We've moulded parts for garden-tool brands for years. Now I want a complete robotic lawn mower that we can build and sell to them, 50,000 a year. It's for people with up to 1,200 m² of lawn, banks of up to 15° and no wish to mow. Factory cost has to stay under €190. We have plenty of injection presses, but no paint line, and nothing beyond a bench drill for finishing mouldings. Metal parts we buy in.

It should cut a strip at least 200 mm wide, and the owner should be able to set the height from 60 mm or lower up to at least 80 mm. The blades run at 2,400 rpm. Supply is 18 V, with about 25 W drawn while mowing and an hour on a charge. It lives outdoors, gets hosed down and needs IP45. Keep it within 700 x 480 x 300 mm so it gets between the beds and under the shrubs, and under 10.5 kg so one person can carry it. Owners want to reach it from their phone when they're away from home.

The charging station and its boundary wire are already settled. The station has two flat contact plates, 72 mm apart between centres, with their tops 29 mm above the ground, and it gives 1.3 A at up to 21 V. Safety is the part I worry about: it has to pass EN 50636-2-107, notice when it hits something or gets picked up, and have the blades at rest within 2 s of a lift or a press on the stop button.

## Design

**What the lawn asks**

I plan on 9.4 kg, or 92 N. On a 15° bank the weight pulls back with 92 × sin 15° = 24 N, and grass drags at some 9 N. At 0.38 m/s with a 220 mm cut, the mower covers 0.38 × 0.22 × 3,600 = 300 m² an hour. An hour's mowing and about 1.7 hours' charging give nine runs a day, or 2,700 m². That is just over twice round a 1,200 m² lawn, which a wandering mower needs because its tracks overlap.

**Two driven wheels, and where they go**

Four driven wheels would climb best. Two more gearmotors at 0.83 kg and two more wheels at about 0.45 kg, less the casters' 0.5 kg, would bring the mower to 11.5 kg. That breaks the mass limit and adds cost. Two driven wheels steer by their speed difference, and two casters follow.

The driven pair could sit at the rear, where a climb presses them down. I put it at the nose for docking. The charging contacts then touch 159 mm ahead of the axle, so a heading error of 1° shifts them by 3 mm; from a rear axle it would be more than twice that. The price is grip uphill.

The gearmotors lie across the chassis, 98 mm long each, and leave 56 mm between them. With the battery just ahead, they put about two thirds of the weight on the drive wheels. The cutter sits 154 mm behind the axle, and the casters swivel 160 mm behind that.

**Pulling up the bank**

Each wheel needs (24 + 9) × 0.110 / 2 = 1.8 N m. The bought 100:1 gearmotor gives 2.2 N m rated and 4.5 N m peak at 33 rpm. A 6001 bearing in the motor flange carries the wheel's load, 27 mm inboard of the tyre's middle. The wheel is glass-filled PP with a TPE tyre moulded on. It is moulded round a knurled steel hub, which takes the shaft's 9 mm hexagon, so the plastic never bears on the hexagon's corners.

Transistors short the motor windings whenever the drivers are reset. This stops the wheels, but a parked mower creeps on a slope, and could end up on a path or road. Holding it there is missed so far. Each gearmotor needs a spring-closed brake that can hold the mower alone, with at least 24 × 0.110 / 100 = 0.026 N m at the motor. Its size in the 56 mm between the motors and the current that keeps it open have to be worked out. The tyres must hold too: parked nose uphill, with some 51 N on the drive wheels, that takes a friction of 24 / 51 = 0.47, so the pull tests on wet turf have to cover parking as well.

**Blades that give way**

A rigid bar would meet a stone with the whole rotor behind it. Three loose blades on a disc fold back instead. Each weighs about 2.5 g and pulls on its screw with 0.0025 × 0.093 × 251² = 15 N. The blades are hardened stainless steel, 0.6 mm thick, and their tips run on a 220 mm circle. A brushless motor drives the disc directly at 2,400 rpm with 0.1 N m, through a die-cast hub.

The guard's skirt reaches 4 mm below the cutting plane and its comb 14 mm. The front 90° stay open, or the grass would be flattened before it reached the blades. A hand could reach the blades there, so the mouth needs bars. Two things have to be worked out: their spacing, by trials with the standard's probes and in tall grass, and how thick they must be to stand a hand's push without flattening the grass.

**Height set by hand**

A motor for the height would need its own driver and sensor, for a setting that is seldom changed. A fine screw would take many turns and could not carry a direct scale. I use an acetal barrel cam that lifts the whole cutter 40 mm in 336°, with nine ticks on its knob, one for each 5 mm of height.

So steep a cam does not lock itself. The cutter unit weighs under 12 N and turns the cam back with at most 12 × 42.9 / 2π = 82 N mm. A wave spring presses the knob onto its bush with 30 N. At a friction of 0.2, bush and spring together hold about 130 N mm; whether the setting stays put under the cutter's vibration is to be tested. The cutter slides on two 8 mm steel rods in line with the cam's lug, so the cam's push adds no tilting load. An EPDM bellows seals the stroke.

**A shell that feels, a housing that stays shut**

Reading collisions from motor current would miss a lift. Switches would need holes in the housing. So the shell floats on four rubber pillars, 6 mm sideways and 8 mm lengthwise each way, and its magnets move over Hall boards inside the closed chassis.

The pillars stand on sprung plungers, which let the shell rise 6 mm. Each spring holds down with 0.25 N/mm × 8 mm = 2 N, so with the shell's weight of about 17 N a lift registers from some 25 N. After about 8 mm of frontal travel, ribs in the front skirt land on a buffer on the tub. The stop button works through the wall by a magnet too, and latches the drivers off.

The chassis is a PP-GF30 tub under an ASA lid. Fourteen screws squeeze a 4.5 mm foam cord to 3 mm. Shaft seals, O-rings, a battery gasket, a key foil, a glued window and a membrane vent close the rest.

**Keeping both drive wheels down**

Casters fixed to the chassis would lift a drive wheel on uneven ground. Theirs sit on a beam that rocks 5° each way, which is 8.5 mm at each swivel. When the tail is lifted by its handle the beam drops 8 mm, and a sensor reads that through the wall.

**Mouldings without paint or machining**

The cover, hatch and skirts are ASA, which stands sunlight uncoated; gloss and texture come from the cavities. The cover's sprue stands in the hatch tray and is drilled out as the drain, the one job for the bench drill. Parts that take a motor or pressed-in bearings and rods are PA6-GF30 with seats moulded to size. The cutter hub is the only casting, and its supplier finishes the bore and threads.

**Power, boards and leads**

Five 18650 cells give 18 V × 2 Ah = 36 Wh. The main board carries the three motor drivers, the charge switch and the tilt sensor. Six small boards read the wire, the magnets and the keys. A bought 4G module sits high under the lid, away from the motors.

The cutter's lead has a free loop for the stroke. The five lid leads share one plug and enough slack to lay the lid aside. Two phosphor bronze contacts hang to 27 mm above the ground, and the station's plates lift them by 2 mm.

**Putting it together, and getting back in**

Contacts, bellows, guide and cutter go into the tub first, then the wheel drives from the sides and the boards from above. The lid closes it. Knob, stop button, battery, casters and wheels follow. The finished shell is pressed onto the four plungers, and guard, disc and blades come last. Blades change with one screw each, and the battery comes out below behind six.

**Check against the brief**

- **Size:** met with the hatch shut, about 615 x 430 x 256 mm, or 262 mm high with the shell raised, against 700 x 480 x 300 mm.
- **Mass:** 9.4 kg as planned, 1.1 kg under the limit. The parts as drawn come to about 8.4 kg by their volumes, which leaves 1.0 kg of the plan for the leads, the boards' components, the wheel brakes and the guard's bars; to be weighed with all of them.
- **Cut width and height:** met, 220 mm wide against 200 mm, and 51 to 91 mm high against 60 to 80 mm.
- **Blade speed:** met, 2,400 rpm.
- **15° bank:** torque is met, 1.8 N m a wheel against 2.2 N m rated. Holding the parked mower is missed as long as the gearmotors have no brakes. Grip is missed as long as the tyres' lugs are only 4 mm deep: the drive wheels keep some 51 N uphill and must push with 28 N (the slope's 24 N and the casters' share of the drag), a friction of 0.55, which wet grass may not give. The tyres need deeper lugs, cut inward so that the contacts keep their height. Their depth, and with it the smaller rim, has to be worked out by pull tests on wet turf; if those fall short, the mower must climb steep banks tail first, which presses the drive wheels down, and mow them on the way back.
- **Supply and running time:** 18 V is met. 36 Wh covers an hour at 25 W, but the cutter alone takes that much at 0.1 N m, so in thick grass the mower draws more than the 25 W asked for. The wheel brakes will draw current too, to stay open. The draw in ordinary grass and the running time in thick grass are to be tested with them fitted; if the hour isn't reached, the pack needs cells of more than 2 Ah.
- **1,200 m²:** to be tested.
- **Station:** spacing (72 mm) and charging current (1.3 A at up to 21 V) are met. The plates lift the contacts by only 2 mm, so touch on uneven or soft ground is to be tested.
- **Phone link:** provided; reception is to be tested.
- **IP45:** to be tested.
- **Hits and lifts:** both are sensed; the forces at which they register are to be tested.
- **EN 50636-2-107:** missed as long as the guard's mouth has no bars. The rest is to be tested, and above all the mouth once its bars are in place.
- **Blades at rest in 2 s:** to be tested; I estimate 1.5 s.
- **€190:** not costed, so not shown; bought parts, moulding and assembly have to be priced before release. Two driven wheels, the hand-set height, electric braking of the disc and seats moulded to size all serve it. The wheel brakes will add to it.
- **50,000 a year, no paint:** no paint is met, as the mouldings need none. The processes suit the volume, but press hours and assembly time for it have to be worked out.

**Not yet drawn**

The model below still lacks these, and each holds up its release:

- wheel brakes
- bars in the guard's mouth
- deeper tyre lugs, with their pull tests

design.py (build123d, millimetres) builds the pieces and their assembly, and ends with product, the parts list, where each made piece names the folder of its shop programs. Its other words: bodies: what moves as one, the first standing still; joins: how the copies of a body hold; joints: a tree, each at 0 in the pose drawn; stops: copies that meet at the end of a range; couples: gears, screws, belts and cables; rolls: how it runs on the floor; springs: their two ends; cables: drawn only; order: each copy with the way it comes from, and how far; show: about six seconds of the product at work; along: threaded on before the wire is fixed; yearly: how many are made in a year; spec: the ratings, loads, sizes and flows of such a product; drives: what moves each axis; unit: two parts of one bought reducer or screw. Part 1 of 3:

FILE: design.py
import functools
import math
from bisect import bisect

from build123d import *


# The nose points to -y; the origin lies on the ground under the middle of the drive axle.

# ------------------------------------------------------------------ sizes: axes
AXLE_Z, WHEEL_R, WHEEL_X = 110, 110, 144
DISC_Y, CUT_R, CUT_Z, STROKE = 154, 110, 71, 40  # cuts at 51 to 91
CASTER_X, CASTER_Y, CASTER_R, TRAIL = 98, 314, 40, 22
BEAM_Z, BEAM_ROCK, BEAM_DROP = 130, 5, 8
SHELL_SWAY, SHELL_BUMP, SHELL_LIFT = 6, 8, 6  # sideways, lengthwise and up
HINGE_Y, HINGE_Z, HATCH_OPEN = 198, 243, 103
STOP_PIVOT, STOP_SWING = (297, 216), 5  # y and z, and degrees

# ------------------------------------------------------------------ sizes: skin
WALL, SEAM_GAP, SKIRT_PROUD, CREASE_R = 3, 0.6, 1, 4
NOSE_RIDGE, RIDGE_W, RIDGE_FADE = 1.2, 24, (140, 160)  # height and half width of the ridge on the nose band, and the heights between which it dies away
# The flank, a row for each station from nose to tail: (x, y, z) at hem, hip, belt, knee, crease and above it.
FLANK = [
    [(0, -221, 20), (0, -217, 70), (0, -211, 114), (0, -207, 143), (0, -196, 161), (0, -177, 188)],
    [(45, -217, 20), (45, -213, 72), (45, -207, 119), (45, -202, 147), (44, -191, 165), (42, -172, 192)],
    [(92, -206, 20), (91, -202, 78), (90, -194, 132), (88, -189, 155), (85, -181, 172), (78, -164, 199)],
    [(138, -190, 20), (135, -185, 82), (129, -177, 143), (125, -173, 164), (118, -165, 181), (107, -150, 207)],
    [(177, -165, 20), (174, -160, 86), (165, -152, 153), (157, -148, 175), (144, -142, 194), (126, -131, 218)],
    [(201, -126, 20), (198, -123, 90), (189, -116, 163), (179, -111, 189), (163, -105, 211), (141, -98, 234)],
    [(211, -72, 20), (209, -70, 95), (203, -66, 174), (192, -63, 203), (173, -60, 226), (150, -56, 248)],
    [(214, -15, 20), (212, -15, 100), (206, -15, 182), (197, -15, 212), (180, -15, 236), (158, -15, 258)],
    [(216, 45, 20), (213, 40, 100), (207, 33, 184), (199, 29, 214), (186, 25, 240), (167, 22, 262)],
    [(216, 104, 20), (213, 90, 100), (208, 72, 178), (201, 62, 211), (190, 52, 239), (173, 44, 263)],
    [(214, 138, 20), (211, 126, 98), (206, 101, 173), (200, 85, 208), (189, 68, 236), (172, 55, 261)],
    [(208, 154, 20), (203, 144, 98), (196, 121, 170), (187, 103, 205), (173, 84, 232), (156, 69, 258)],
    [(199, 170, 20), (192, 162, 98), (181, 143, 168), (167, 128, 202), (148, 112, 229), (130, 98, 256)],
    [(195, 204, 20), (188, 198, 98), (175, 186, 166), (159, 178, 200), (135, 168, 228), (114, 158, 254)],
    [(192, 256, 20), (186, 252, 98), (171, 242, 164), (154, 234, 199), (131, 225, 228), (109, 215, 254)],
    [(186, 315, 20), (179, 310, 98), (162, 295, 162), (145, 285, 197), (126, 274, 226), (105, 262, 252)],
    [(168, 359, 20), (160, 352, 98), (143, 335, 160), (127, 323, 194), (109, 310, 223), (91, 295, 249)],
    [(127, 384, 20), (121, 378, 98), (108, 362, 160), (96, 348, 193), (82, 333, 222), (68, 316, 248)],
    [(66, 392, 20), (63, 387, 98), (56, 372, 160), (50, 358, 193), (43, 342, 222), (35, 325, 248)],
    [(0, 394, 20), (0, 389, 98), (0, 374, 160), (0, 360, 193), (0, 344, 222), (0, 327, 248)],  # the tail
]
# The roof, a row for each section: y, then (x, z) from the middle over the dome's edge and the valley to the wheel hump.
ROOF = [
    (-240, [(0, 119), (30, 119.5), (54, 121), (85, 124), (112, 129), (138, 135), (165, 142), (200, 150), (235, 156)]),
    (-196, [(0, 160), (30, 160), (54, 160), (85, 161), (112, 163.5), (138, 167.5), (165, 173), (200, 180), (235, 185)]),
    (-156, [(0, 189), (30, 188), (55, 186), (85, 184), (112, 184), (138, 187), (165, 192), (200, 199), (235, 204)]),
    (-110, [(0, 211), (31, 209), (57, 205), (86, 199), (111, 197), (136, 201), (165, 209), (200, 217), (235, 221)]),
    (-60, [(0, 226), (33, 224), (64, 219), (88, 213), (110, 211), (135, 215.5), (165, 223), (200, 230), (235, 233)]),
    (-10, [(0, 237), (36, 235), (71, 229.5), (94, 224), (115, 223), (138, 227.5), (165, 234), (200, 240), (235, 242)]),
    (38, [(0, 245), (38, 243), (76, 237), (100, 231), (121, 229.5), (142, 233.5), (167, 239), (200, 243), (235, 244)]),
    (86, [(0, 251), (39, 249), (78, 243), (102, 235.5), (123, 231), (144, 230), (168, 231.5), (200, 233), (235, 233)]),
    (136, [(0, 254), (39, 252.5), (77, 246.5), (102, 238), (123, 230.5), (144, 225.5), (168, 223), (200, 221), (235, 219)]),
    (188, [(0, 254), (38, 252.5), (75, 247), (100, 238.5), (122, 230.5), (144, 225), (168, 221), (200, 217), (235, 213)]),
    (240, [(0, 249), (36, 248), (72, 243), (98, 236), (121, 230), (144, 225.5), (168, 221), (200, 216), (235, 211)]),
    (292, [(0, 238), (34, 237), (68, 233.5), (95, 229.5), (120, 226), (144, 222), (168, 218), (200, 212), (235, 207)]),
    (344, [(0, 221), (32, 220.5), (64, 218.5), (92, 216), (119, 213), (144, 209), (168, 205), (200, 200), (235, 195)]),
    (410, [(0, 193), (32, 192.5), (62, 191.5), (92, 190), (119, 187), (144, 184), (168, 181), (200, 177), (235, 173)]),
]
# Two lines run along it, with an x at each of those sections: the dome's step, and the hump's inner edge, from which the valley falls away.
DOME_LINE = [37, 44, 50, 56, 62, 67, 71, 73, 74, 74, 73, 71, 68, 64]
HUMP_LINE = [124, 121, 118, 115, 114, 116, 122, 134, 152, 168, 178, 183, 185, 186]
DOME_STEP, STEP_W, VALLEY = 1.2, 1, 5
STEP_RUN, VALLEY_RUN = (-186, -145, 240, 315), (-160, -112, 30, 102)  # y at which each begins, is full, wanes and ends
# Wheel arch, rear seam and hems from the side (y, z); the front seam from the front (x, z), rising toward the arches.
ARCH = [(-107, 10), (-101, 60), (-97, 104), (-90, 136), (-79, 161), (-57, 176), (-18, 184), (20, 188), (46, 186), (67, 176), (84, 157), (97, 128), (108, 95), (117, 58), (124, 10)]
REAR_SEAM = [(76, 135), (88, 151), (103, 171), (132, 185), (181, 194), (280, 205), (470, 211)]
FRONT_HEM, REAR_HEM = [(-270, 35), (0, 23)], [(60, 46), (470, 58)]
NOSE_Y, SEAM_RISE = -211, 0.2
NOSE_DIP = [(-72, 121), (-40, 117), (0, 115), (40, 117), (72, 121)]
FRONT_SEAM = [(72, 121), (80, 129), (91, 134), (125, 139), (165, 142), (205, 144), (280, 145)]
# The scoops, from under the chin to the wheel arch: the brow's edge and its foot, and the ledge's foot and its crest.
# Each is (girth, z); the girth runs round from the nose on a radius of GIRTH_R.
SCOOP = [
    [(0, 47), (0, 29), (0, 24), (0, 10)],
    [(21, 48), (27, 30), (32, 24), (40, 10)],
    [(38, 53), (50, 36), (57, 29), (68, 19)],
    [(48, 64), (65, 48), (72, 44), (79, 36)],
    [(55, 77), (76, 65), (86, 59), (93, 50)],
    [(61, 90), (85, 83), (112, 68), (119, 55)],
    [(66, 103), (93, 100), (131, 75), (144, 64)],
    [(72, 115), (102, 114), (143, 92), (157, 85)],
    [(83, 127), (116, 125), (152, 110), (166, 107)],
    [(104, 137), (138, 133), (163, 125), (176, 123)],
    [(139, 144), (165, 140), (183, 134), (193, 132)],
    [(185, 152), (200, 147), (210, 142), (217, 138)],
    [(240, 163), (245, 159), (249, 154), (252, 149)],
    [(300, 175), (300, 172), (300, 167), (300, 162)],
]
GIRTH_R, SCOOP_DEPTH, SCOOP_FADE, FADE_SLANT = 220, 10, (145, 285), 0.6  # the scoop dies away between these girths at the ground, and earlier by the slant higher up
SKIRT_LEAN, LEAN_Z, LEAN_FADE = 5, (50, 145), (150, 255)  # under the brow the skirt leans back by so much between these heights, and ever less between these girths
# The waist round the tail, from the side: (y, z, width of the blend).
WAIST_DEPTH = 7
WAIST = [(420, 100, 13), (330, 100, 13), (270, 102, 14), (238, 114, 24), (222, 148, 44), (230, 180, 50), (275, 192, 52), (330, 192, 52), (420, 192, 52)]
# Half the hatch from above (x, y), and the floor of its tray from the side (y, z).
HATCH = [(0, -95), (26, -92), (46, -81), (54, -57), (57, -20), (61, 30), (63, 90), (61, 140), (58, 182), (57.5, 217)]
HATCH_GAP, HATCH_SWING, NOTCH, HATCH_TOP = 0.9, 2.2, (27, 22), (0.4, 195, 262)
TRAY = [(-125, 205), (-55, 205), (55, 234), (235, 234)]
TRAY_WALL, CATCH_Y, LUG_X, HINGE_PIN = 2.5, -74, 47.5, (3, 16)
TRAY_DRAIN = ((CATCH_Y + 13, TRAY[0][1]), 7)  # y and z, and diameter
HEEL = [(191, 237.5), (215.6, 225)]  # the edge (y, z) with which the open hatch meets its tray
FIN, FIN_PITCH, SLEEVE_WALL = 1.8, 4.7, 1.4  # thin, so that nothing sinks in the polished skin over them
STOP_Y, STOP_SIZE, STOP_TOP, STOP_SLOPE, STOP_CROWN = 256.5, (104, 50), 251, 17, 600
STOP_RIM, STOP_SEAT, STOP_SPRING_X, STOP_MAGNET, STOP_TAB = 210.5, 221, 24, (251.5, 208.7), (222, 226)  # the tab's tip and screw
STOP_LUG_X, STOP_FORK, STOP_PIN, STOP_OPENING, STOP_COLLAR = 42, (3.6, 3), (3, 10), (118, 67.5), 231.5  # the forks' gap and cheek
# Screws from the skirts into the cover (x, y, z of the seat)
FRONT_FIXINGS = [(105, -172, 136), (165, -131, 150)]
REAR_FIXINGS = [(176, 119, 166), (141, 212, 188), (70, 329, 197)]
TAB = 2.5
# The flats on the hems, from which the gates are cut: (x, y, z, width, length) under the front skirt, (y, z, width, height) on the tail
FRONT_LAND, REAR_LAND = (205.7, -105, 27.2, 1.8, 7), (395, 55, 12, 3.6)

# ------------------------------------------------------------------ sizes: chassis
CHASSIS = [(76, -162), (76, -92), (112, -56), (112, 200), (76, 236), (76, 285)]
CORNER_R, TUB_R, DRAFT, TUB_WALL = 20, 7, 1.5, 3.5
FLOOR_Z, DECK_Z, STEP_Y, RIM_Z, FLANGE, SEAL_GROOVE, SEAL_CORD = 62, 118, 33, 150, 15.5, 4, 4.5
LID_SCREWS = [(40, -172.5), (86.5, -140), (122.5, -44), (122.5, 62), (122.5, 180), (86.5, 258), (56, 295.5)]
LID_PLAY = 1.5  # for the lid's growth against the tub
BIG_SCREW, SMALL_SCREW = (3.9, 13), (2.9, 9.5)
BIG_BOSS, BIG_PILOT, BIG_CLEAR = 8.2, 3.1, 4.4
SMALL_BOSS, SMALL_PILOT, SMALL_CLEAR = 6.2, 2.3, 3.2
MOUNT_X, MOUNT_HOLES, COLLAR_D = 126, (48, 56), 54
BATTERY, BATTERY_Y, BATTERY_TOP, BATTERY_SOCKET = (93, 71, 20), -86, 82, (12, 8, 8)
COVER_HOLES, COVER_EAR, GASKET, PAD_RECESS = (114, 56), 46.5, 2, 2
BATTERY_LEAD, CONTACT_X, CONTACT_Y, CONTACT_T, CONTACT_SEAT = (-30, -86), 36, -141, 0.8, 4.2
FORK_W, FORK_GAP, FORK_SCREWS, TRUNNION, TRUNNION_ENDS = 80, 21.6, (70, 35), 14, (-27.8, 16)
HANDLE_W, GRIP_Y, GRIP, GRIP_Z = 94, 357, 14, 60
BUFFER_Y, BUFFER_W, BUFFER_Z = -189, 54, (70, 92)
HUMP_TOP, TOWER_TOP, BACK_TOP = 176, 226, 204
VENT_AT = (70, 13)  # over the alarm
EAR_DRAIN = ((90.5, 264), 4)  # x and y, and diameter
# Boards: size, and where the underside's middle lies.
BOARD_T = 1.6
MAIN_BOARD, MAIN_AT, MAIN_HOLES = (170, 118), (0, -5, 139), (78, 106)
LOOP_BOARD, LOOP_AT, LOOP_HOLES = (104, 26), (0, -111, 101), 56
TAIL_BOARD, TAIL_AT, TAIL_HOLES, DROP_SENSOR_Y = (76, 28), (0, 266, 124.2), 62, 277.6
KEY_BOARD, KEY_AT, KEY_HOLES = (76, 70), (0, 157, 215.4), (66, 60)
SENSOR_BOARD, SENSOR_HOLES, SENSOR_DROP = (26, 40), 32, 6.5
NOSE_MAGNET, TAIL_MAGNET, MODEM_X, MAGNET = (0, -134, 157), (82, 178, 208), 42, (10, 5)
KEY_Y, KEY_PITCH, KEY_D, DISPLAY_Y, DISPLAY = 173, 13, 9, 142, (27, 27, 3.6)
# Sockets on the main board (x, y), and on the small boards.
SOCKETS = {"right wheel": (-56, -52), "battery": (-30, -52), "charge": (-14, -52), "loop": (14, -52), "left wheel": (56, -52), "lid": (-52, 52), "cutter": (-22, 52), "tail": (62, 52)}
LOOP_SOCKET, KEY_SOCKET, SENSOR_SOCKET, TAIL_SOCKET = (14, 4), (22, -31), (8, 0), (17, -10)
# The lid's leads: their diameter, the height of their loop, and where each lies (x) in the combs that hold it (y).
LID_LEAD, LOOP_Z, LANES, COMB_Y = 3.5, 168.6, {"modem": 90.5, "stop": 85, "rear shell": 79.5, "keypad": 62}, (26, 110)

# ------------------------------------------------------------------ sizes: wheels and casters
RIM_R, RIM_W, DISH_Z, DISH_WALL, SPOKES, TYRE_W, LUGS, WHEEL_TURNED = 103, 43, 22, 3.5, 6, 31, 24, 9
DISH = [(97, 40), (66, 28), (40, DISH_Z)]  # the face from the rim inward: (radius, height)
SCALLOP_R, SCALLOP_AT = 24, 112  # in the rim, at every second spoke
# A spoke: (radius, half width and height at the foot, half width and height at the top).
SPOKE = [(24, 12, 20, 8, 32), (48, 23, 20, 14, 32), (99, 13, 27, 10.5, 41)]
# The cap: a round crown that flows into three lobes. A row is (z, radius between the lobes, radius over them).
CAP = [(0, 32, 44), (3, 31.6, 43.4), (6, 30.6, 41.3), (9, 29, 37), (11.5, 26.6, 31), (13.2, 23.3, 25), (14, 19.5, 19.5)]
LOBES, CAP_WALL = 3, 2
SNAP_R, BARB, LEG_W = 15, 1, (6, 8)  # the legs differ, so the cap fits one way
WHEEL_HUB = (18, 1)  # diameter, and where it begins
SHAFT_D, SHAFT_FLATS, GEAR_D, GEAR_PCD, GEAR_RATIO, FLANGE_T = 12, 9, 42, 43, 100, 4
STEM_D, STEM_BEND, STEM_SIDE, STEM_KNEE, STEM_TOP, HOUSING_H, CASTER_W, CLIP_T = 8, 12, 28, 91.2, 154, 36, 28, 1.2
SLEEVE, STEM_SLEEVE, AXLE_SLEEVE = (8.2, 11), 10, 3  # they bear on the stem's bends

# ------------------------------------------------------------------ sizes: cutter and height unit
CUP_D, CUP_H, CUP_WALL, CUP_OVER_CUT, EAR = 72, 93, 2.5, 22, (-21, 9)
ROD_R, ROD_ANGLE, ROD, ROD_SEAT, GUIDE_Z, GUIDE_PCD = 60, 42, (8, 90), 12, 141, 124  # the rods stand in line with the cup's lug
# The height cam: its tube and band (radii), its groove (half the width at the root, flank angle), the knob's turn each way, and its journal.
CAM_CORE, CAM_BAND, GROOVE, KNOB_TURN, JOURNAL = 18, 22, (2.2, 25), 168, 12
BUSH_Z, BUSH_D, RING_SEAT, TICK, TICKS = (218, 230), (17.8, 19.6), (14.3, 2), (1, 0.4), 9
RING_LEAD = (1.8, 17)  # length and angle of the lead-in on the journal, over which the O-ring goes
CAM_SPRING = (19, 25, 5.5)  # inside and outside diameter, and fitted length; it presses with 30 N
MOTOR_SEAT, MOTOR_PCD, GUARD_R, GUARD_PCD = 8, 31, 116, 54
GUARD_SKIRT, GUARD_COMB, GUARD_MOUTH, FINGER_PITCH = 4, 14, 90, 10  # how far skirt and comb reach under the blades; degrees open to the grass, and from finger to finger
PINCH, BEAD, BEAD_R = 1.5, (2.6, 1.2), (32.2, 51.3)  # the bellows' flanges as pinched; the grooves for its beads
DISC_R, HUB_OVER_CUT, HUB_PCD, HUB_SCREW_Z = 95, 7, 31, 9.6
BLADE, BLADE_EYE, SHOULDER = (35, 18, 0.6), 8, (6, 0.9)
BLADE_PIVOT = CUT_R - BLADE[0] + BLADE_EYE

# ------------------------------------------------------------------ sizes: shell posts
POSTS = [(120, -115, 140), (113, 258, 167)]  # x, y and the top of the guide
PLUNGER_D, PLUNGER_L, PLUNGER_COLLAR, COLLAR_T, NECK, BALL, BALL_Z = 10, 32, 17, 3, 7.6, 10.5, 11
BALL_FLAT, BALL_EDGE = 1.5, 0.5  # the head's underside lies so far below the ball's centre, and its edge's radius
PILLAR_D, PILLAR_BORE, PILLAR_TOP, PILLAR_NOSE = 16, 11, 40, (5.2, 2.5)
WELL_RIM, SLEEVE_MOUTH = 39, 31

CUT = Mode.SUBTRACT
TAPER, LAND = 0.65, 4.2  # the draft of bosses, ribs and cored holes; the straight part of a moulded seat
PRESS, PRESS_LAND = 0.09, 7  # a press seat's grip, and its straight part where it carries a side load
COVE, RIB_COVE = 1.5, 0.8  # inside corners between walls, and at the roots of ribs and bosses
CUP_Z = CUT_Z + CUP_OVER_CUT
KNOB_Y = DISC_Y - ROD_R
LID_Z = RIM_Z + WALL
LEAD = STROKE * 180 / KNOB_TURN
SLEEVE_D = PILLAR_D + 0.2 + 2 * SLEEVE_WALL
BEAM_DEPTH = RIM_Z - SEAL_GROOVE - WALL - BEAM_Z - FORK_W / 2 * math.tan(math.radians(BEAM_ROCK))
FORK_Z = BEAM_Z - BEAM_DEPTH - BEAM_DROP


# ------------------------------------------------------------------ features
def both(points):
    """The places on the right side and their twins on the left."""
    return [(side * p[0], *p[1:]) for side in (-1, 1) for p in points]


def grid(w, l, at=(0, 0)):
    return [(at[0] + i * w / 2, at[1] + j * l / 2) for i in (-1, 1) for j in (-1, 1)]


def circle_of(d, count, start=0):
    return [(d / 2 * math.cos(a), d / 2 * math.sin(a)) for k in range(count) for a in [math.radians(start + 360 * k / count)]]


def peg(d, z0, z1, draft=TAPER):
    """A round solid, d across at z0, that narrows by the draft toward z1."""
    plane, h = Plane((0, 0, z0), x_dir=(1, 0, 0), z_dir=(0, 0, z1 - z0)), abs(z1 - z0)
    return Solid.make_cone(d / 2, d / 2 - h * math.tan(math.radians(draft)), h, plane) if draft else Solid.make_cylinder(d / 2, h, plane)


def boss(d, z0, z1, draft=TAPER):
    add(peg(d, z0, z1, draft))


def bore(d, z0, z1, draft=0):
    add(peg(d, z0, z1, draft), mode=CUT)


def pilot(d, z0, z1):
    """The cored hole of a thread-forming screw that enters at z0."""
    bore(d + 0.1, z0, z1, TAPER)


def seat(d, mouth, floor, land=LAND):
    """A round seat: straight for a land at its floor, with draft from there to its mouth."""
    edge = floor + math.copysign(land, mouth - floor)
    bore(d, floor, edge)
    bore(d, edge, mouth, -1.2)


def waisted(d, z0, z1, draft=TAPER):
    """A hole that two cores form: d across where they meet, in the middle."""
    for end in (z0, z1):
        bore(d, (z0 + z1) / 2, end, -draft)


def turn(profile, mode=Mode.ADD):
    """Revolves a profile of (radius, z) about z; a third size rounds that corner."""
    section = Face(Wire.make_polygon([(r, 0, z) for r, z, *corner in profile]))
    for r, z, radius in (p for p in profile if len(p) > 2):
        section = section.fillet_2d(radius, section.vertices().sort_by_distance((r, 0, z))[:1])
    add(Solid.revolve(section, 360, Axis.Z), mode=mode)


def corners(part, way=1, select=Select.LAST):
    """The sharp inside edges that a part's last feature made, or with way -1 its outside ones."""
    chosen, sides = set(part.edges(select)), {}
    for face in part.faces():
        for edge in face.edges():
            if edge in chosen and edge.length > 0.01:
                sides.setdefault(edge, []).append((face.normal_at(edge @ 0.5), edge % 0.5))
    return ShapeList(edge for edge, faces in sides.items() if len(faces) == 2 and way * faces[0][0].cross(faces[0][1]).dot(faces[1][0]) > 0.3)


def cove(part, radius=COVE):
    """Rounds the inside corners that the last feature made."""
    fillet(corners(part), radius)


def draw(sketch, z0, z1, draft=1, mode=Mode.ADD):
    """Extrudes a sketch from z0 to z1, narrowing by the draft."""
    solids = [Solid.extrude(face.translate((0, 0, z0)), (0, 0, z1 - z0)) for face in sketch.faces()]
    if draft:
        solids = [s.draft(s.faces().sort_by(Axis.Z)[1:-1], Plane((0, 0, z0), z_dir=(0, 0, z1 - z0)), draft) for s in solids]
    add(solids, mode=mode)


def oblong(w, l, r=0, at=(0, 0)):
    with BuildSketch() as shape:
        with Locations(at):
            RectangleRounded(w, l, r) if r else Rectangle(w, l)
    return shape.sketch


def rib(a, b, t=2):
    """The plan of a rib from a to b."""
    with BuildSketch() as shape:
        with Locations(((a[0] + b[0]) / 2, (a[1] + b[1]) / 2)):
            Rectangle(math.dist(a, b), t, rotation=math.degrees(math.atan2(b[1] - a[1], b[0] - a[0])))
    return shape.sketch


def across(curve, corners=(), lift=0, smooth=True, half=290):
    """A side profile of (y, z), drawn right across the mower."""
    points = [(y, z + lift) for y, z in curve]
    with BuildPart() as block:
        with BuildSketch(Plane.YZ):
            with BuildLine():
                Spline(points) if smooth else Polyline(points)
                Polyline(points[-1], *corners, points[0])
            make_face()
        extrude(amount=half, both=True)
    return block.part


# ------------------------------------------------------------------ skin
def through(points, closed=False):
    return Edge.make_spline(list(points), periodic=closed, parameters=list(range(len(points) + closed)))


def weave(points, steps, closed=False):
    """Points on the smooth curve through the given ones, so many to each span."""
    curve = through(points, closed).geom_adaptor()
    return [curve.Value(k / steps).Coord() for k in range((len(points) - 1 + closed) * steps + (not closed))]


def ease(value, start, end):
    """Rises smoothly from 0 at start to 1 at end."""
    t = min(max((value - start) / (end - start), 0), 1)
    return t * t * (3 - 2 * t)


def steps_to(a, b, count):
    """Points at even steps from a to b."""
    return [tuple(p + (q - p) * k / count for p, q in zip(a, b)) for k in range(count + 1)]


def read_off(line, value, axis=0):
    """The point of a finely drawn line that has this value on that axis."""
    k = min(max(bisect(line, value, key=lambda p: p[axis]), 1), len(line) - 1)
    a, b = line[k - 1], line[k]
    return tuple(p + (q - p) * (value - a[axis]) / (b[axis] - a[axis]) for p, q in zip(a, b))


def blend(line, u, v):
    """0 on a line of (u, v, width) and to its left, rising smoothly to 1 at that width to its right."""
    gaps = [math.hypot(u - p[0], v - p[1]) for p in line]
    near = min(gaps)
    shares = [math.exp((near - gap) / 4) for gap in gaps]
    width = sum(share * p[2] for share, p in zip(shares, line)) / sum(shares)
    k = gaps.index(near)
    a, b = line[max(k - 1, 0)], line[min(k + 1, len(line) - 1)]
    inside = ((u - a[0]) * (b[1] - a[1]) - (v - a[1]) * (b[0] - a[0])) / math.hypot(b[0] - a[0], b[1] - a[1])
    return ease(inside, 0, width)


def outlines(levels, steps, first=None, last=None):
    """The flank at each level: all round, or from one station to another (negative on the right side)."""
    rows = [row + [(x * 0.8, y * 0.7 + 20, z / 2 + 180)] for row in FLANK for x, y, z in row[-1:]]
    rows += [[(-x, y, z) for x, y, z in row] for row in rows[-2:0:-1]]
    columns = list(zip(*(weave(ring, steps, closed=True) for ring in zip(*rows))))
    if first is not None:
        columns = [columns[k] for k in range(first * steps, last * steps + 1)]
    lines = [weave(column, 40) for column in columns]
    return [[read_off(line, z, 2) for line in lines] for z in levels]


def inset(rows, depth, closed=False):
    """Level outlines moved inward, square to the surface that they span, by a depth or by depth(x, y, z)."""
    moved = []
    for i, row in enumerate(rows):
        below, above, n = rows[max(i - 1, 0)], rows[min(i + 1, len(rows) - 1)], len(row)
        moved.append([])
        for j, (x, y, z) in enumerate(row):
            a, b = (row[j - 1], row[(j + 1) % n]) if closed else (row[max(j - 1, 0)], row[min(j + 1, n - 1)])
            nx, ny = (a[1] - b[1]) / math.dist(a, b), (b[0] - a[0]) / math.dist(a, b)
            lean = ((above[j][0] - below[j][0]) * nx + (above[j][1] - below[j][1]) * ny) / (above[j][2] - below[j][2])
            d = (depth(x, y, z) if callable(depth) else depth) * math.hypot(1, lean)
            moved[-1].append((x + nx * d, y + ny * d, z))
    return moved


@functools.cache
def nose_chart():
    """The front skirt's plain flank, level by level, as (girth, z, radius)."""
    return [[(GIRTH_R * math.atan2(x, -y), z, math.hypot(x, y)) for x, y, z in row] for row in inset(outlines(range(-2, 192, 2), 36, -7, 7), -SKIRT_PROUD)]


def on_nose(girth, z, depth):
    """The point so deep under that flank."""
    def radius(girth, z):
        k = bisect(nose_chart(), z, key=lambda row: row[0][1])
        return read_off([read_off(row, girth) for row in nose_chart()[max(k - 1, 0):k + 1]], z, 1)[2]

    r, angle = radius(girth, z), girth / GIRTH_R
    r -= depth * math.hypot(1, (radius(girth + 2, z) - radius(girth - 2, z)) / 4 * GIRTH_R / r, (radius(girth, z + 2) - radius(girth, z - 2)) / 4)
    return r * math.sin(angle), -r * math.cos(angle), z


def scoop_depth(girth, z, share):
    """Of the skirt under the brow, with that share of the scoop."""
    lean = SKIRT_LEAN * (max(z - LEAN_Z[0], 0) / (LEAN_Z[1] - LEAN_Z[0])) ** 2 * (1 - ease(abs(girth), *LEAN_FADE))
    return lean + share * SCOOP_DEPTH * (1 - ease(abs(girth) + FADE_SLANT * z, *SCOOP_FADE))


@functools.cache
def nose_sections(wall):
    """From above the seam to under the hem: nose panel, the brow that steepens to its foot, the scoop's floor, its hollow ledge, and the bumper; or so far inside them."""
    rows = [[(-girth, z) for girth, z in row] for row in SCOOP[:0:-1]] + SCOOP
    sections = []
    for station in zip(*(weave([(*p, 0) for p in line], 3) for line in zip(*rows))):
        edge, foot, hollow, crest = map(Vector, station)
        back, on = ((b - a).normalized() * 0.4 * wall for a, b in ((foot, edge), (hollow, crest)))
        edge, foot, hollow, crest = (tuple(p)[:2] for p in (edge + back, foot + back, hollow + on, crest + on))
        panel = [on_nose(*p, wall) for p in steps_to((edge[0], 130 + abs(edge[0]) / 5.5), edge, 5)]
        brow = [on_nose(*p, wall + scoop_depth(*foot, 1) * (0.65 * k / 3 + 0.35 * (k / 3) ** 4)) for k, p in enumerate(steps_to(edge, foot, 3))]
        floor = [on_nose(*p, wall + scoop_depth(*p, 1)) for p in steps_to(foot, hollow, 5)]
        ledge = [on_nose(*p, wall + scoop_depth(*p, 1 - (k / 4) ** 3)) for k, p in enumerate(steps_to(hollow, crest, 4))]
        bumper = [on_nose(*p, wall + scoop_depth(*p, 0)) for p in steps_to(crest, (crest[0], 2), 7)]
        sections.append([panel, brow, floor, ledge, bumper])
    return sections


def nose_wall():
    return Solid.make_loft([Wire([*map(through, a), Edge.make_line(a[-1][-1], b[-1][-1]), *(through(run[::-1]) for run in b[::-1]), Edge.make_line(b[0][0], a[0][0])])
                            for a, b in zip(nose_sections(0), nose_sections(WALL))])


def nose_room():
    """All that lies behind the middle of the front skirt's wall."""
    wires = []
    for runs in nose_sections(WALL / 2):
        top, foot = runs[0][0], runs[-1][-1]
        wires.append(Wire([*map(through, runs), *Wire.make_polygon([foot, *((x / 10, y / 10, z) for x, y, z in (foot, top)), top], close=False).edges()]))
    return Solid.make_loft(wires)


@functools.cache
def tail_skin():
    waist = weave(WAIST, 8)
    return inset(outlines(range(39, 220, 5), 3, 8, 30), lambda x, y, z: WAIST_DEPTH * blend(waist, y, z) - SKIRT_PROUD)


def skirt_body(skin, wall=0):
    """All that a skirt's skin wraps, or the room so far inside it."""
    return Solid.make_loft([Wire([through(row), Edge.make_line(row[-1], row[0])]) for row in inset(skin, wall)])


def skirt_wall(skin):
    rows = zip(skin, inset(skin, WALL))
    return Solid.make_loft([Wire([through(a), Edge.make_line(a[-1], b[-1]), through(b[::-1]), Edge.make_line(b[0], a[0])]) for a, b in rows])


def swell(y, run):
    return ease(y, *run[:2]) * (1 - ease(y, *run[2:]))


def roof_body(wall):
    """All that lies under the roof, or so far inside it: the dome, and on each side its step, the valley and the hump."""
    rows = [weave([(-x, y, z) for x, z in row[:0:-1]] + [(x, y, z) for x, z in row], 120) for y, row in ROOF]
    rows = list(zip(*(weave(column, 3) for column in zip(*rows))))
    lines = weave([(dome, hump, 0) for dome, hump in zip(DOME_LINE, HUMP_LINE)], 3)
    wires = []
    for k, (row, (dome, hump, _)) in enumerate(zip(rows, lines)):
        y, before, after = row[0][1], rows[max(k - 1, 0)], rows[min(k + 1, len(rows) - 1)]
        step, valley, foot, hump = DOME_STEP * swell(y, STEP_RUN), VALLEY * swell(y, VALLEY_RUN), dome + STEP_W, hump + wall / 3

        def height(x):
            slopes = [(b[2] - a[2]) / (b[i] - a[i]) for i, a, b in ((0, read_off(row, x - 2), read_off(row, x + 2)), (1, read_off(before, x), read_off(after, x)))]
            return read_off(row, x)[2] - wall * math.hypot(1, *slopes)

        def run(start, end, spans, relief):
            at = lambda t: Vector(x := start + (end - start) * t, y, height(x) + relief(t))
            ways = [(at(t + 0.01) - at(t - 0.01)) * (50 / spans) for t in (0, 1)]
            return Edge.make_spline([at(n / spans) for n in range(spans + 1)], ways, parameters=list(range(spans + 1)), scale=False)

        # the valley is deepest a quarter of its width from the hump
        sides = [[run(side * dome, side * foot, 1, lambda t: step * (1 - t)), run(side * foot, side * hump, 6, lambda t: -valley * 256 / 27 * (1 - t) * t ** 3),
                  run(side * hump, side * row[-1][0], 6, lambda t: 0)] for side in (-1, 1)]
        a, b = (side[-1] @ 1 for side in sides)
        wires.append(Wire([*sides[0][::-1], run(-dome, dome, 6, lambda t: step), *sides[1], *Wire.make_polygon([b, (b.X, y, 80), (a.X, y, 80), a], close=False).edges()]))
    return Solid.make_loft(wires)


@functools.cache
def hood_body(wall=0):
    """The top cover as a solid, or the room so far inside it; its left and right flanks meet in a faint ridge at the nose."""
    ridge = lambda x, y, z: NOSE_RIDGE * max(1 - abs(x) / RIDGE_W, 0) ** 2 * (1 - ease(z, *RIDGE_FADE)) * (y < 0)
    rows = inset(outlines(range(96, 273, 8), 3), lambda *point: wall - ridge(*point), True)
    tail = len(rows[0]) // 2
    with BuildPart() as hood:
        add(Solid.make_loft([Wire([through(row[:tail + 1]), through(row[tail:] + row[:1])]) for row in rows]))
        add(roof_body(wall), mode=Mode.INTERSECT)
    return hood.part if wall else round_shoulder(hood.solid())


def round_shoulder(hood):
    """Rounds the crease between flanks and roof. The lines that die away before it are parted there, so that the fillet runs on over their ends."""
    def crease(body):
        base, *faces = body.faces().sort_by(Axis.Z)
        flanks = [face for face in faces if set(face.edges()) & set(base.edges())]
        roof = {edge for face in faces if face not in flanks for edge in face.edges()}
        return [edge for face in flanks for edge in face.edges() if edge in roof]

    lines = hood.edges() - crease(hood) - hood.faces().sort_by(Axis.Z)[0].edges()
    hood = hood.split(Compound([Vertex(line.position_at(run, PositionMode.LENGTH)) for line in lines for run in (6, line.length - 6)]), Keep.ALL)[0]
    return hood.fillet(CREASE_R, crease(hood)).clean()


def hollow(body, room):
    """The wall between a body and the room in it, which stand on one plane."""
    outer, inner = body.faces().sort_by(Axis.Z), room.faces().sort_by(Axis.Z)
    return Solid(Shell([*outer[1:], *inner[1:], Face(outer[0].outer_wire(), [inner[0].outer_wire()])]))


def under_front_seam(lift=0):
    start, length = 290, 260
    up = lift - SEAM_RISE * (start + NOSE_Y)
    x, z = FRONT_SEAM[-1]
    with BuildPart() as block:
        with BuildSketch(Plane.XZ.offset(start)):
            with BuildLine():
                Spline([(x, z + up) for x, z in NOSE_DIP])
                for side in (-1, 1):
                    Spline([(side * x, z + up) for x, z in FRONT_SEAM])
                Polyline((x, z + up), (x, -100), (-x, -100), (-x, z + up))
            make_face()
        extrude(amount=length * math.hypot(1, SEAM_RISE), dir=(0, 1, SEAM_RISE))
    return block.part


def under_rear_seam(lift=0):
    return across(REAR_SEAM, [(REAR_SEAM[-1][0], 0), (REAR_SEAM[0][0], 0)], lift)


def under_hem(hem):
    return across(hem, [(hem[-1][0], 0), (hem[0][0], 0)], smooth=False)


# ------------------------------------------------------------------ shell
def hatch_block(grow, z0, z1, swing=0):
    """The hatch's plan, so much larger at z1, drawn down to z0 with draft; swing is more room at the hinge end."""
    line = [(-x, y, 0) for x, y in HATCH[:0:-1]] + [(x, y, 0) for x, y in HATCH]
    wires = []
    for z, g in ((z0, grow - (z1 - z0) * math.tan(math.radians(1))), (z1, grow)):
        points = []
        for k, (x, y, _) in enumerate(line):
            a, b = line[max(k - 1, 0)], line[min(k + 1, len(line) - 1)]
            points.append((x + g * (b[1] - a[1]) / math.dist(a, b), y + g * (a[0] - b[0]) / math.dist(a, b) if y < HATCH[-1][1] else y + g + swing, z))
        wires.append(Wire([Edge.make_spline(points, parameters=[math.copysign(math.hypot(x, y - HATCH[0][1]), x) for x, y, _ in line]), Edge.make_line(points[-1], points[0])]))
    return Solid.make_loft(wires, ruled=True)


def stop_opening(grow):
    return oblong(STOP_OPENING[0] + 2 * grow, STOP_OPENING[1] + 2 * grow, 10 + grow, (0, STOP_Y))


def cover_wells(grow):
    """The hatch's tray with the finger notch, and the collar in which the shell floats round the stop button: their hollows, or grown by their wall."""
    with BuildPart() as wells:
        add(hatch_block(HATCH_GAP + 0.5 + grow, 195, 262, HATCH_SWING))
        draw(oblong(NOTCH[0] + 2 * grow, NOTCH[1] + 2 * grow, 9 + grow, (0, HATCH[0][1])), 222, 195, 2)
        add(across(TRAY, [(TRAY[-1][0], 180), (TRAY[0][0], 180)], -grow, smooth=False), mode=CUT)
        draw(stop_opening(grow + 0.3), 262, STOP_COLLAR + TRAY_WALL - grow, 0.6)
    return wells.part


def magnet_boss(z0, z1):
    """A tube that hangs from z1 to z0, with a magnet's seat in its mouth."""
    boss(MAGNET[0] + 2.4, z0, z1, -TAPER)
    bore(MAGNET[0] - 0.6, z0, z1, TAPER)
    seat(MAGNET[0] + 0.1, z0, z0 + MAGNET[1])


def pillar_sleeve():
    """It holds a pillar's head, which is screwed against a cross of ribs, and ends the shell's travel in the lid's well."""
    nose, spacer = PILLAR_NOSE
    boss(SLEEVE_D, WELL_RIM, SLEEVE_MOUTH)
    boss(SLEEVE_D, WELL_RIM, 70, -TAPER)
    bore(PILLAR_D + 0.4, SLEEVE_MOUTH, 70, TAPER)
    for plan in (oblong(PILLAR_D + 1, 1.1), oblong(1.1, PILLAR_D + 1)):
        draw(plan, PILLAR_TOP, 70, -TAPER)
    boss(nose, PILLAR_TOP - spacer, 70, -TAPER)
    pilot(SMALL_PILOT, PILLAR_TOP - spacer, 70)


@functools.cache
def cover_outside():
    with BuildPart() as wells:
        add(cover_wells(0))
        # saddles under the hinge pins
        for side in (-1, 1):
            draw(oblong(10, 7, at=(side * (LUG_X + 11.2), HINGE_Y - 0.8)), TRAY[-1][1] - 1, HINGE_Z, 1, CUT)
    with BuildPart() as body:
        add(hood_body())
        add(wells.part, mode=CUT)
    return body.part


def heel_open(z):
    """The point (y, z) of the open hatch's heel at this height."""
    hinge = Vector(0, HINGE_Y, HINGE_Z)
    a, b = (hinge + (Vector(0, *p) - hinge).rotate(Axis.X, -HATCH_OPEN) for p in HEEL)
    return a.Y + (b.Y - a.Y) * (z - a.Z) / (b.Z - a.Z), z


def heel_stops():
    """Under the tray's floor, a beam and its gusset on each side, and the slope that is cut in them for the heels to land on."""
    floor = TRAY[-1][1]
    low, high = heel_open(floor - 9), heel_open(floor - 0.8)
    y = high[0] - 3.2
    for side in (-1, 1):
        draw(rib((side * (LUG_X + 0.3), y), (side * (LUG_X + 13), y), 4.2), floor + 2, floor - 8)
        draw(rib((side * (LUG_X + 12), y), (side * (LUG_X + 24), y), 1.8), floor - 7, 256, -TAPER)
    add(across([low, high, (high[0] + 0.6, high[1]), (high[0] + 1, low[1])], smooth=False, half=LUG_X + 6), mode=CUT)


@functools.cache
def cover_room():
    # stops for the hatch, sleeves for the pillars, and bosses for the screws and the magnets
    with BuildPart() as fittings:
        add(cover_wells(TRAY_WALL))
        heel_stops()
        with Locations(*both(FRONT_FIXINGS + REAR_FIXINGS)):
            boss(2 * BIG_SCREW[0], 0, 50, -TAPER)
            pilot(BIG_PILOT, 0, 34)
        with Locations(*both(POSTS)):
            pillar_sleeve()
        for (x, y, z), top in ((NOSE_MAGNET, 210), (TAIL_MAGNET, 250), ((0, CATCH_Y, TRAY[0][1] - TRAY_WALL - MAGNET[1]), TRAY[0][1] - TRAY_WALL)):
            with Locations((x, y)):
                magnet_boss(z, top)
    with BuildPart() as room:
        add(hood_body(WALL))
        add(fittings.part, mode=CUT)
    return room.part


def cover_openings():
    """What goes through the tray and the collar: (formed from above, formed from below)."""
    floor, pin, sweep = TRAY[-1][1], HINGE_PIN[0] + 0.4, HATCH[-1][1] + HATCH_SWING - HINGE_Y
    with BuildPart() as above:
        draw(oblong(2 * LUG_X, 135, 10, (0, 127.5)), floor + 2, floor - 5, 3)
        draw(oblong(2 * LUG_X + 13.6, 34, at=(0, heel_open(floor - 1.7)[0] + 17)), HINGE_Z + 3, floor - 5, 3)
        with Locations(*both([(25, CATCH_Y)])):
            boss(6, TRAY[0][1] + 1, TRAY[0][1] - 4, 3)
        draw(stop_opening(-0.3), STOP_COLLAR + TRAY_WALL + 1, STOP_COLLAR - 1, 1)
        with Locations(Location((0, HINGE_Y, HINGE_Z), (0, 90, 0)), Location((0, HINGE_Y, HINGE_Z), (0, -90, 0))):
            boss(pin, LUG_X + 5, LUG_X + 11.3, 0)
    with BuildPart() as below:
        draw(oblong(130, sweep, at=(0, HINGE_Y + sweep / 2)), floor - 5, floor + 0.5, 3)
        # slots over the hinge pins, open downward
        with Locations(*both([(LUG_X + 14.5, HINGE_Y)])):
            draw(oblong(7, pin + 0.4), floor - 5, HINGE_Z + pin / 2, TAPER)
    return above.part, below.part


def under_cover():
    """All that lies below the cover's rim, but for the bosses that reach down to the skirts and the sleeves of the pillars."""
    with BuildPart() as below:
        add([under_front_seam(SEAM_GAP), across(ARCH), under_rear_seam(SEAM_GAP)])
        with Locations(*both(FRONT_FIXINGS + REAR_FIXINGS)):
            bore(BIG_BOSS + 1.2, -1, 30)
        with Locations(*both(POSTS[1:])):
            bore(SLEEVE_D + 2, SLEEVE_MOUTH - 1, 60)
    return below.part


def make_top_cover():
    with BuildPart() as cover:
        add(hollow(cover_outside(), cover_room()))
        add([under_cover(), *cover_openings()], mode=CUT)
        (y, z), d = TRAY_DRAIN
        with Locations((0, y)):
            bore(d, z + 1, z - 4)
    return cover.part


def hatch_ribs(side):
    """A long rib and a short one beside it; they deepen toward the hinge, take the pin, and end in the heel."""
    (y0, z0), (y1, z1) = HEEL
    for x, start in ((LUG_X + 0.3, [(y0 - 12, 256)]), (LUG_X + 0.3 + FIN_PITCH, [(60, 256), (60.3, z0 + 2), (130, z0)])):
        with BuildPart() as fin:
            add(across([*start, *HEEL, (y1 + 0.4, 256)], smooth=False))
            draw(rib((side * x, 50), (side * x, y1 + 5), FIN + 0.15), 257, z1 - 1, TAPER, Mode.INTERSECT)
        yield fin.part


@functools.cache
def hatch_room():
    # magnet boss and ribs
    with BuildPart() as fittings:
        with Locations((0, CATCH_Y)):
            magnet_boss(TRAY[0][1], 230)
        for side in (-1, 1):
            add(list(hatch_ribs(side)))
            for y0, y1, z in ((-50, -10, 222), (-12, 42, 231), (40, 110, 238)):
                draw(rib((side * 36, y0), (side * 36, y1), FIN - 0.3), z, 262, -TAPER)
    with BuildPart() as room:
        add(hood_body(WALL))
        add(fittings.part, mode=CUT)
    return room.part


def make_hatch():
    with BuildPart() as hatch:
        add(hollow(hood_body(), hatch_room()))
        add(hatch_block(*HATCH_TOP), mode=Mode.INTERSECT)
        with Locations(Location((0, HINGE_Y, HINGE_Z), (0, 90, 0))):
            bore(HINGE_PIN[0] - 0.05, -LUG_X - 7, LUG_X + 7)
    return hatch.part


def front_tabs():
    """Slotted tabs that reach back from the wall, each on two gussets, and the ribs that land on the chassis' buffer; all tapered for the mould."""
    with BuildPart() as tab:
        draw(oblong(28, TAB + 1), -45, 7, TAPER)
        with BuildPart() as gussets:
            for side in (-1, 1):
                draw(oblong(2.4, 36, at=(side * 8, 18)), -45, 7, TAPER)
            add(across([(0, 7), (0, -45), (34, -45), (1.2, 7)], smooth=False), mode=Mode.INTERSECT)
        with Locations(Rot(90, 0, 0)):
            bore(BIG_CLEAR, -TAB, TAB)
        draw(oblong(BIG_CLEAR, 2 * TAB), 0, 8, -1, CUT)
    with BuildPart() as pad:
        for z in (BUFFER_Z[0] + 2, sum(BUFFER_Z) / 2, BUFFER_Z[1] - 2):
            draw(oblong(BUFFER_W - 2 * SHELL_SWAY, 1.5, at=(0, -z)), BUFFER_Y - SHELL_BUMP, -225, -TAPER)
    with BuildPart() as tabs:
        with Locations(*[Location((x, y, z - TAB / 2), (-90, 0, 0)) for x, y, z in both(FRONT_FIXINGS)]):
            add(tab.part)
        with Locations(Rot(-90, 0, 0)):
            add(pad.part)
        add(nose_room(), mode=Mode.INTERSECT)
    return tabs.part


def front_wall():
    with BuildPart() as wall:
        add([nose_wall(), front_tabs()])
    return wall.part


def under_front_hem():
    x, y, z, width, length = FRONT_LAND
    with BuildPart() as below:
        add(under_hem(FRONT_HEM))
        draw(oblong(width, length, at=(x, y)), z, z + WALL, 0, CUT)
    return below.part


def make_front_skirt():
    with BuildPart() as skirt:
        add(front_wall())
        add(under_front_seam(), mode=Mode.INTERSECT)
        add([across(ARCH), under_front_hem()], mode=CUT)
    return skirt.part


def rear_cups():
    """The cups that take the cover's bosses, each on a bridge from the skirt's rim: (their outsides, their hollows)."""
    with BuildPart() as cups:
        for (x, y, z), way in zip(both(REAR_FIXINGS), both([(20, 12), (28, 0), (6, 28)])):
            draw(rib((x, y), (x + way[0], y + way[1]), 12), 215, 160, 0)
        add(under_rear_seam(-WALL), mode=CUT)
        with Locations(*both(REAR_FIXINGS)):
            boss(13.6, -TAB, 30, -2)
    with BuildPart() as hollows:
        with Locations(*both(REAR_FIXINGS)):
            boss(9, 0, 32, -2)
            boss(BIG_CLEAR, 0, -TAB - 1, 0)
    return cups.part, hollows.part


def rear_wall():
    with BuildPart() as cups:
        add(rear_cups()[0])
        add(skirt_body(tail_skin(), WALL / 2), mode=Mode.INTERSECT)
    with BuildPart() as wall:
        add([skirt_wall(tail_skin()), cups.part])
        y, z, width, height = REAR_LAND
        draw(rib((0, y - WALL / 2), (0, y), width), z, z + height, 0)
    return wall.part


def make_rear_skirt():
    with BuildPart() as skirt:
        add(rear_wall())
        add(under_rear_seam(), mode=Mode.INTERSECT)
        add([across(ARCH), under_hem(REAR_HEM), rear_cups()[1]], mode=CUT)
    return skirt.part


def button_body(wall):
    w, l = STOP_SIZE[0] - 2 * wall, STOP_SIZE[1] - 2 * wall
    slope = Plane((0, STOP_Y, STOP_TOP), x_dir=(1, 0, 0), z_dir=(0, math.sin(math.radians(STOP_SLOPE)), math.cos(math.radians(STOP_SLOPE))))
    with BuildPart() as body:
        with BuildSketch(Plane.XY.offset(STOP_RIM)):
            with Locations((0, STOP_Y)):
                RectangleRounded(w, l, 9 - wall)
        with BuildSketch(slope.offset(-9 - wall / 2)):
            with Locations((0, 3)):
                RectangleRounded(w - 2, l - 3, 9 - wall)
        with BuildSketch(slope.offset(1 - wall)):
            RectangleRounded(w - 23 + wall, l - 14 + wall, 6 - wall)
        loft(ruled=True)
        add(Solid.make_cylinder(STOP_CROWN - wall, 200, Plane(slope.from_local_coords((0, -100, -STOP_CROWN)), x_dir=(1, 0, 0), z_dir=slope.y_dir)), mode=Mode.INTERSECT)
    return body.part


STOP_HINGE = Location((0, *STOP_PIVOT), (0, 90, 0))
STOP_SPRINGS = both([(STOP_SPRING_X, STOP_MAGNET[0])])

def make_stop_button():
    """A lever on the lid: two forks take its pins at the rear, and a tab at the front ends its swing both ways."""
    # the magnet's boss, the springs' seats, forks and tab
    (gap, cheek), (tip, screw), front, rear = STOP_FORK, STOP_TAB, STOP_Y - STOP_SIZE[1] / 2, STOP_Y + STOP_SIZE[1] / 2
    with BuildPart() as fittings:
        with Locations((0, STOP_MAGNET[0])):
            magnet_boss(STOP_MAGNET[1], 256)
        with Locations(*STOP_SPRINGS):
            for angle in (0, 90):
                with Locations(Rot(0, 0, angle)):
                    draw(oblong(16, 1.2), STOP_SEAT, 256, -TAPER)
                    draw(oblong(11.4, 1.2), STOP_SEAT, STOP_SEAT - 3, 0)
    with BuildPart() as envelope:
        add(button_body(1))
        draw(oblong(18, 18, at=(0, STOP_MAGNET[0])), STOP_RIM, 200, 0)
    with BuildPart() as button:
        add(fittings.part)
        add(envelope.part, mode=Mode.INTERSECT)
        add(hollow(button_body(0), button_body(TRAY_WALL)))
        for x, y in both([(STOP_LUG_X + way * (gap + cheek) / 2, rear - 2) for way in (-1, 1)]):
            draw(rib((x, y), (x, STOP_PIVOT[0] + 5), cheek), STOP_RIM, 2 * STOP_PIVOT[1] - STOP_RIM, TAPER)
        draw(rib((0, tip), (0, front + 1), 22), STOP_RIM, STOP_RIM + WALL, 0)
        for x, y in both([(10, front + 1.5)]):
            draw(rib((x, tip), (x, y), 2), STOP_RIM, STOP_RIM + 9, TAPER)
        draw(rib((0, tip), (0, screw + SMALL_BOSS / 2 + 0.8), SMALL_BOSS + 0.6), STOP_RIM, STOP_RIM + WALL, 0, CUT)
        with Locations(STOP_HINGE):
            bore(STOP_PIN[0] - 0.05, -60, 60)
    return button.part


# ------------------------------------------------------------------ shell posts
def post_head():
    """A mushroom, with its ball's centre at z = 0: the dome spreads the pillar's lip, and the flat underside holds behind it when the mower is lifted by its shell."""
    with BuildPart() as head:
        Sphere(BALL / 2)
        split(bisect_by=Plane.XY.offset(-BALL_FLAT))
        fillet(head.faces().sort_by(Axis.Z)[0].edges(), BALL_EDGE)
    return head.part


def make_post_plunger():
    top = BALL_Z + BALL / 2
    with BuildPart() as plunger:
        boss(PLUNGER_D, 0, -PLUNGER_L)
        boss(PLUNGER_COLLAR, 0, COLLAR_T, 1)
        boss(NECK, COLLAR_T, BALL_Z, 0)
        with Locations((0, 0, BALL_Z)):
            add(post_head())
        bore(BALL, top - 0.8, top)
        bore(4, top, -PLUNGER_L + 12, TAPER)
        pilot(SMALL_PILOT, -PLUNGER_L, -PLUNGER_L + 12)
    return plunger.part


def make_spring_seat():
    with BuildPart() as dish:
        turn([(SMALL_CLEAR / 2, -2), (10.8, -2), (11, 1.5), (10, 1.5), (9.8, 0), (SMALL_CLEAR / 2, 0)])
    return dish.part


def make_shell_pillar():
    """Of 70 Shore A, it bends any way, some 2 N a mm, and snaps over the plunger's mushroom, z = 0; its head is drawn half a millimetre into the washer."""
    r, hollow_r, throat, top = PILLAR_D / 2, PILLAR_BORE / 2, NECK / 2 + 0.2, PILLAR_TOP - BALL_Z
    with BuildPart() as pillar:
        turn([(throat + 1.5, -6), (r - 1, -6), (r + 0.3, -3), (r, top), (PILLAR_NOSE[0] / 2, top), (PILLAR_NOSE[0] / 2, top - 3), (hollow_r, top - 3), (hollow_r + 0.2, 6.5), (throat, 4.5), (throat, -4)])
        add(post_head(), mode=CUT)
    return pillar.part


def coil(outer, wire, length):
    with BuildPart() as spring:
        boss(outer, 0, length, 0)
        bore(outer - 2 * wire, 0, length)
    return spring.part


# outside diameter, wire, fitted length, free length, active coils
LIFT_SPRING = (19, 1, PLUNGER_L - 2 * WALL, 34, 6)
STOP_SPRING = (14, 0.9, STOP_SEAT - BACK_TOP, 24, 4)


def make_lift_spring():
    return coil(*LIFT_SPRING[:3])


def make_stop_spring():
    return coil(*STOP_SPRING[:3])


# ------------------------------------------------------------------ chassis
SIDES = [Location((0, 0, AXLE_Z), (0, -90, 0)), Location((0, 0, AXLE_Z), (0, 90, 0))]  # z points out along the axle: right, left
PIVOT = Location((0, CASTER_Y, BEAM_Z), (-90, 0, 0))  # z points to the tail
MAIN_SCREWS = [(x * MAIN_HOLES[0], MAIN_AT[1] + y * MAIN_HOLES[1] / 2) for y in (-1, 1) for x in (-1, 0, 1)]
LOOP_SCREWS = both([(LOOP_HOLES / 2, LOOP_AT[1])])
TAIL_SCREWS = both([(TAIL_HOLES / 2, TAIL_AT[1])])
HANDLE_SCREWS = grid(*FORK_SCREWS, (0, CASTER_Y))
COVER_EARS = [(0, -COVER_EAR), (0, COVER_EAR)]
COVER_SCREWS = [(x, y + BATTERY_Y) for x, y in grid(*COVER_HOLES) + COVER_EARS]
GUIDE_HOLES = circle_of(GUIDE_PCD, 6)
GUIDE_SCREWS = [(x, y + DISC_Y) for x, y in GUIDE_HOLES]
GUIDED = both(circle_of(2 * ROD_R, 1, -ROD_ANGLE))
RODS = [(x, y + DISC_Y) for x, y in GUIDED]
KEY_SCREWS = grid(*KEY_HOLES, KEY_AT)
# The undersides of the Hall boards for the shell's nose and rear and for the stop button, and of the modem.
SENSORS_AT = [(x, y, z - SENSOR_DROP - BOARD_T) for x, y, z in ((*NOSE_MAGNET[:2], RIM_Z), (*TAIL_MAGNET[:2], BACK_TOP - WALL), (0, STOP_MAGNET[0], BACK_TOP - WALL), (MODEM_X, STOP_MAGNET[0], BACK_TOP - WALL))]
SENSOR_SCREWS = [(x, y + end * SENSOR_HOLES / 2, z) for x, y, z in SENSORS_AT for end in (-1, 1)]
KEYS = [(k * KEY_PITCH, KEY_Y) for k in range(-2, 3)]
PLUG_Z = MAIN_AT[2] + BOARD_T + 3.2


def chassis_plan(grow=0):
    """The outside of the tub at its rim."""
    with BuildSketch() as plan:
        Polygon(*CHASSIS, *[(-x, y) for x, y in CHASSIS[::-1]], align=None)
        fillet(plan.vertices(), CORNER_R)
        if grow:
            offset(amount=grow)
    return plan.sketch


def band(inner, outer):
    with BuildSketch() as ring:
        add(chassis_plan(outer))
        add(chassis_plan(inner), mode=CUT)
    return ring.sketch


def tub(wall):
    """The tub, deep at the nose and shallow over the disc, or the room in it."""
    with BuildPart() as body:
        draw(chassis_plan(-wall), RIM_Z - SEAL_GROOVE, FLOOR_Z + wall, DRAFT)
        add(across([(STEP_Y - wall, 55), (STEP_Y + 2.5 - wall, DECK_Z + wall), (320, DECK_Z + wall), (320, 55)], smooth=False), mode=CUT)
        cove(body, 2 + wall)
        fillet(corners(body, -1, Select.ALL).filter_by_position(Axis.Z, 0, DECK_Z + wall + 1), TUB_R - wall)
    return body.part


def beam_fork():
    """Two cheeks under a tongue that ends the caster beam's rocking; their slots bear on its trunnions, and let it drop."""
    top, tail = RIM_Z - SEAL_GROOVE - WALL, CHASSIS[-1][1]
    with BuildPart() as fork:
        draw(rib((0, tail), (0, CASTER_Y + 24), FORK_W), top, top + WALL, 0)
        for way in (-1, 1):
            draw(oblong(FORK_W, 3.8, at=(0, CASTER_Y + way * (FORK_GAP + 3.8) / 2)), top, FORK_Z, TAPER)
        fillet(corners(fork, 1, Select.ALL), RIB_COVE)
        for x, y in both([(TRUNNION / 2 + 5, 0), (FORK_SCREWS[0] / 2, 0)]):
            draw(rib((x, tail - TUB_R), (x, CASTER_Y - FORK_GAP / 2 - 2), 2.6), top, DECK_Z + 1, TAPER)
        for x, y in both([(TRUNNION / 2 + 5, 0)]):
            draw(rib((x, CASTER_Y + FORK_GAP / 2 + 2), (x, CASTER_Y + 23), 2.6), top, FORK_Z, TAPER)
        with Locations(*HANDLE_SCREWS):
            boss(BIG_BOSS, FORK_Z, top, -TAPER)
            pilot(BIG_PILOT, FORK_Z, top)
        with Locations(Pos(0, 0, -0.2) * PIVOT):
            bore(TRUNNION + 0.4, -16, 16)
        draw(oblong(TRUNNION + 0.4, 32, at=(0, CASTER_Y)), BEAM_Z - 0.2, FORK_Z, -TAPER, CUT)
    return fork.part


def nose_buffer():
    """The front skirt's ribs land on it, so that a collision goes into the tub and not through the skirt's tabs."""
    top, face = RIM_Z - SEAL_GROOVE - WALL, BUFFER_Y + 1.35
    with BuildPart() as buffer:
        draw(rib((0, BUFFER_Y - 0.7), (0, CHASSIS[0][1]), BUFFER_W + 2), top, top + WALL, 0)
        draw(oblong(BUFFER_W, 2.2, at=(0, face)), BUFFER_Z[0], top, -TAPER)
        for x in (1.1 - BUFFER_W / 2, 0, BUFFER_W / 2 - 1.1):
            draw(rib((x, face), (x, CHASSIS[0][1] + 3.5), 1.8), BUFFER_Z[0], top, -TAPER)
    return buffer.part


def battery_bay(wall):
    """The battery's room, or that room with its wall."""
    with BuildPart() as bay:
        draw(oblong(BATTERY[0] + 2.6 + 2 * wall, BATTERY[1] + 2.8 + 2 * wall, 3 + wall, (0, BATTERY_Y)), FLOOR_Z, BATTERY_TOP + wall, DRAFT)
        fillet(bay.faces().sort_by(Axis.Z)[-1].edges(), RIB_COVE + wall)
    return bay.part
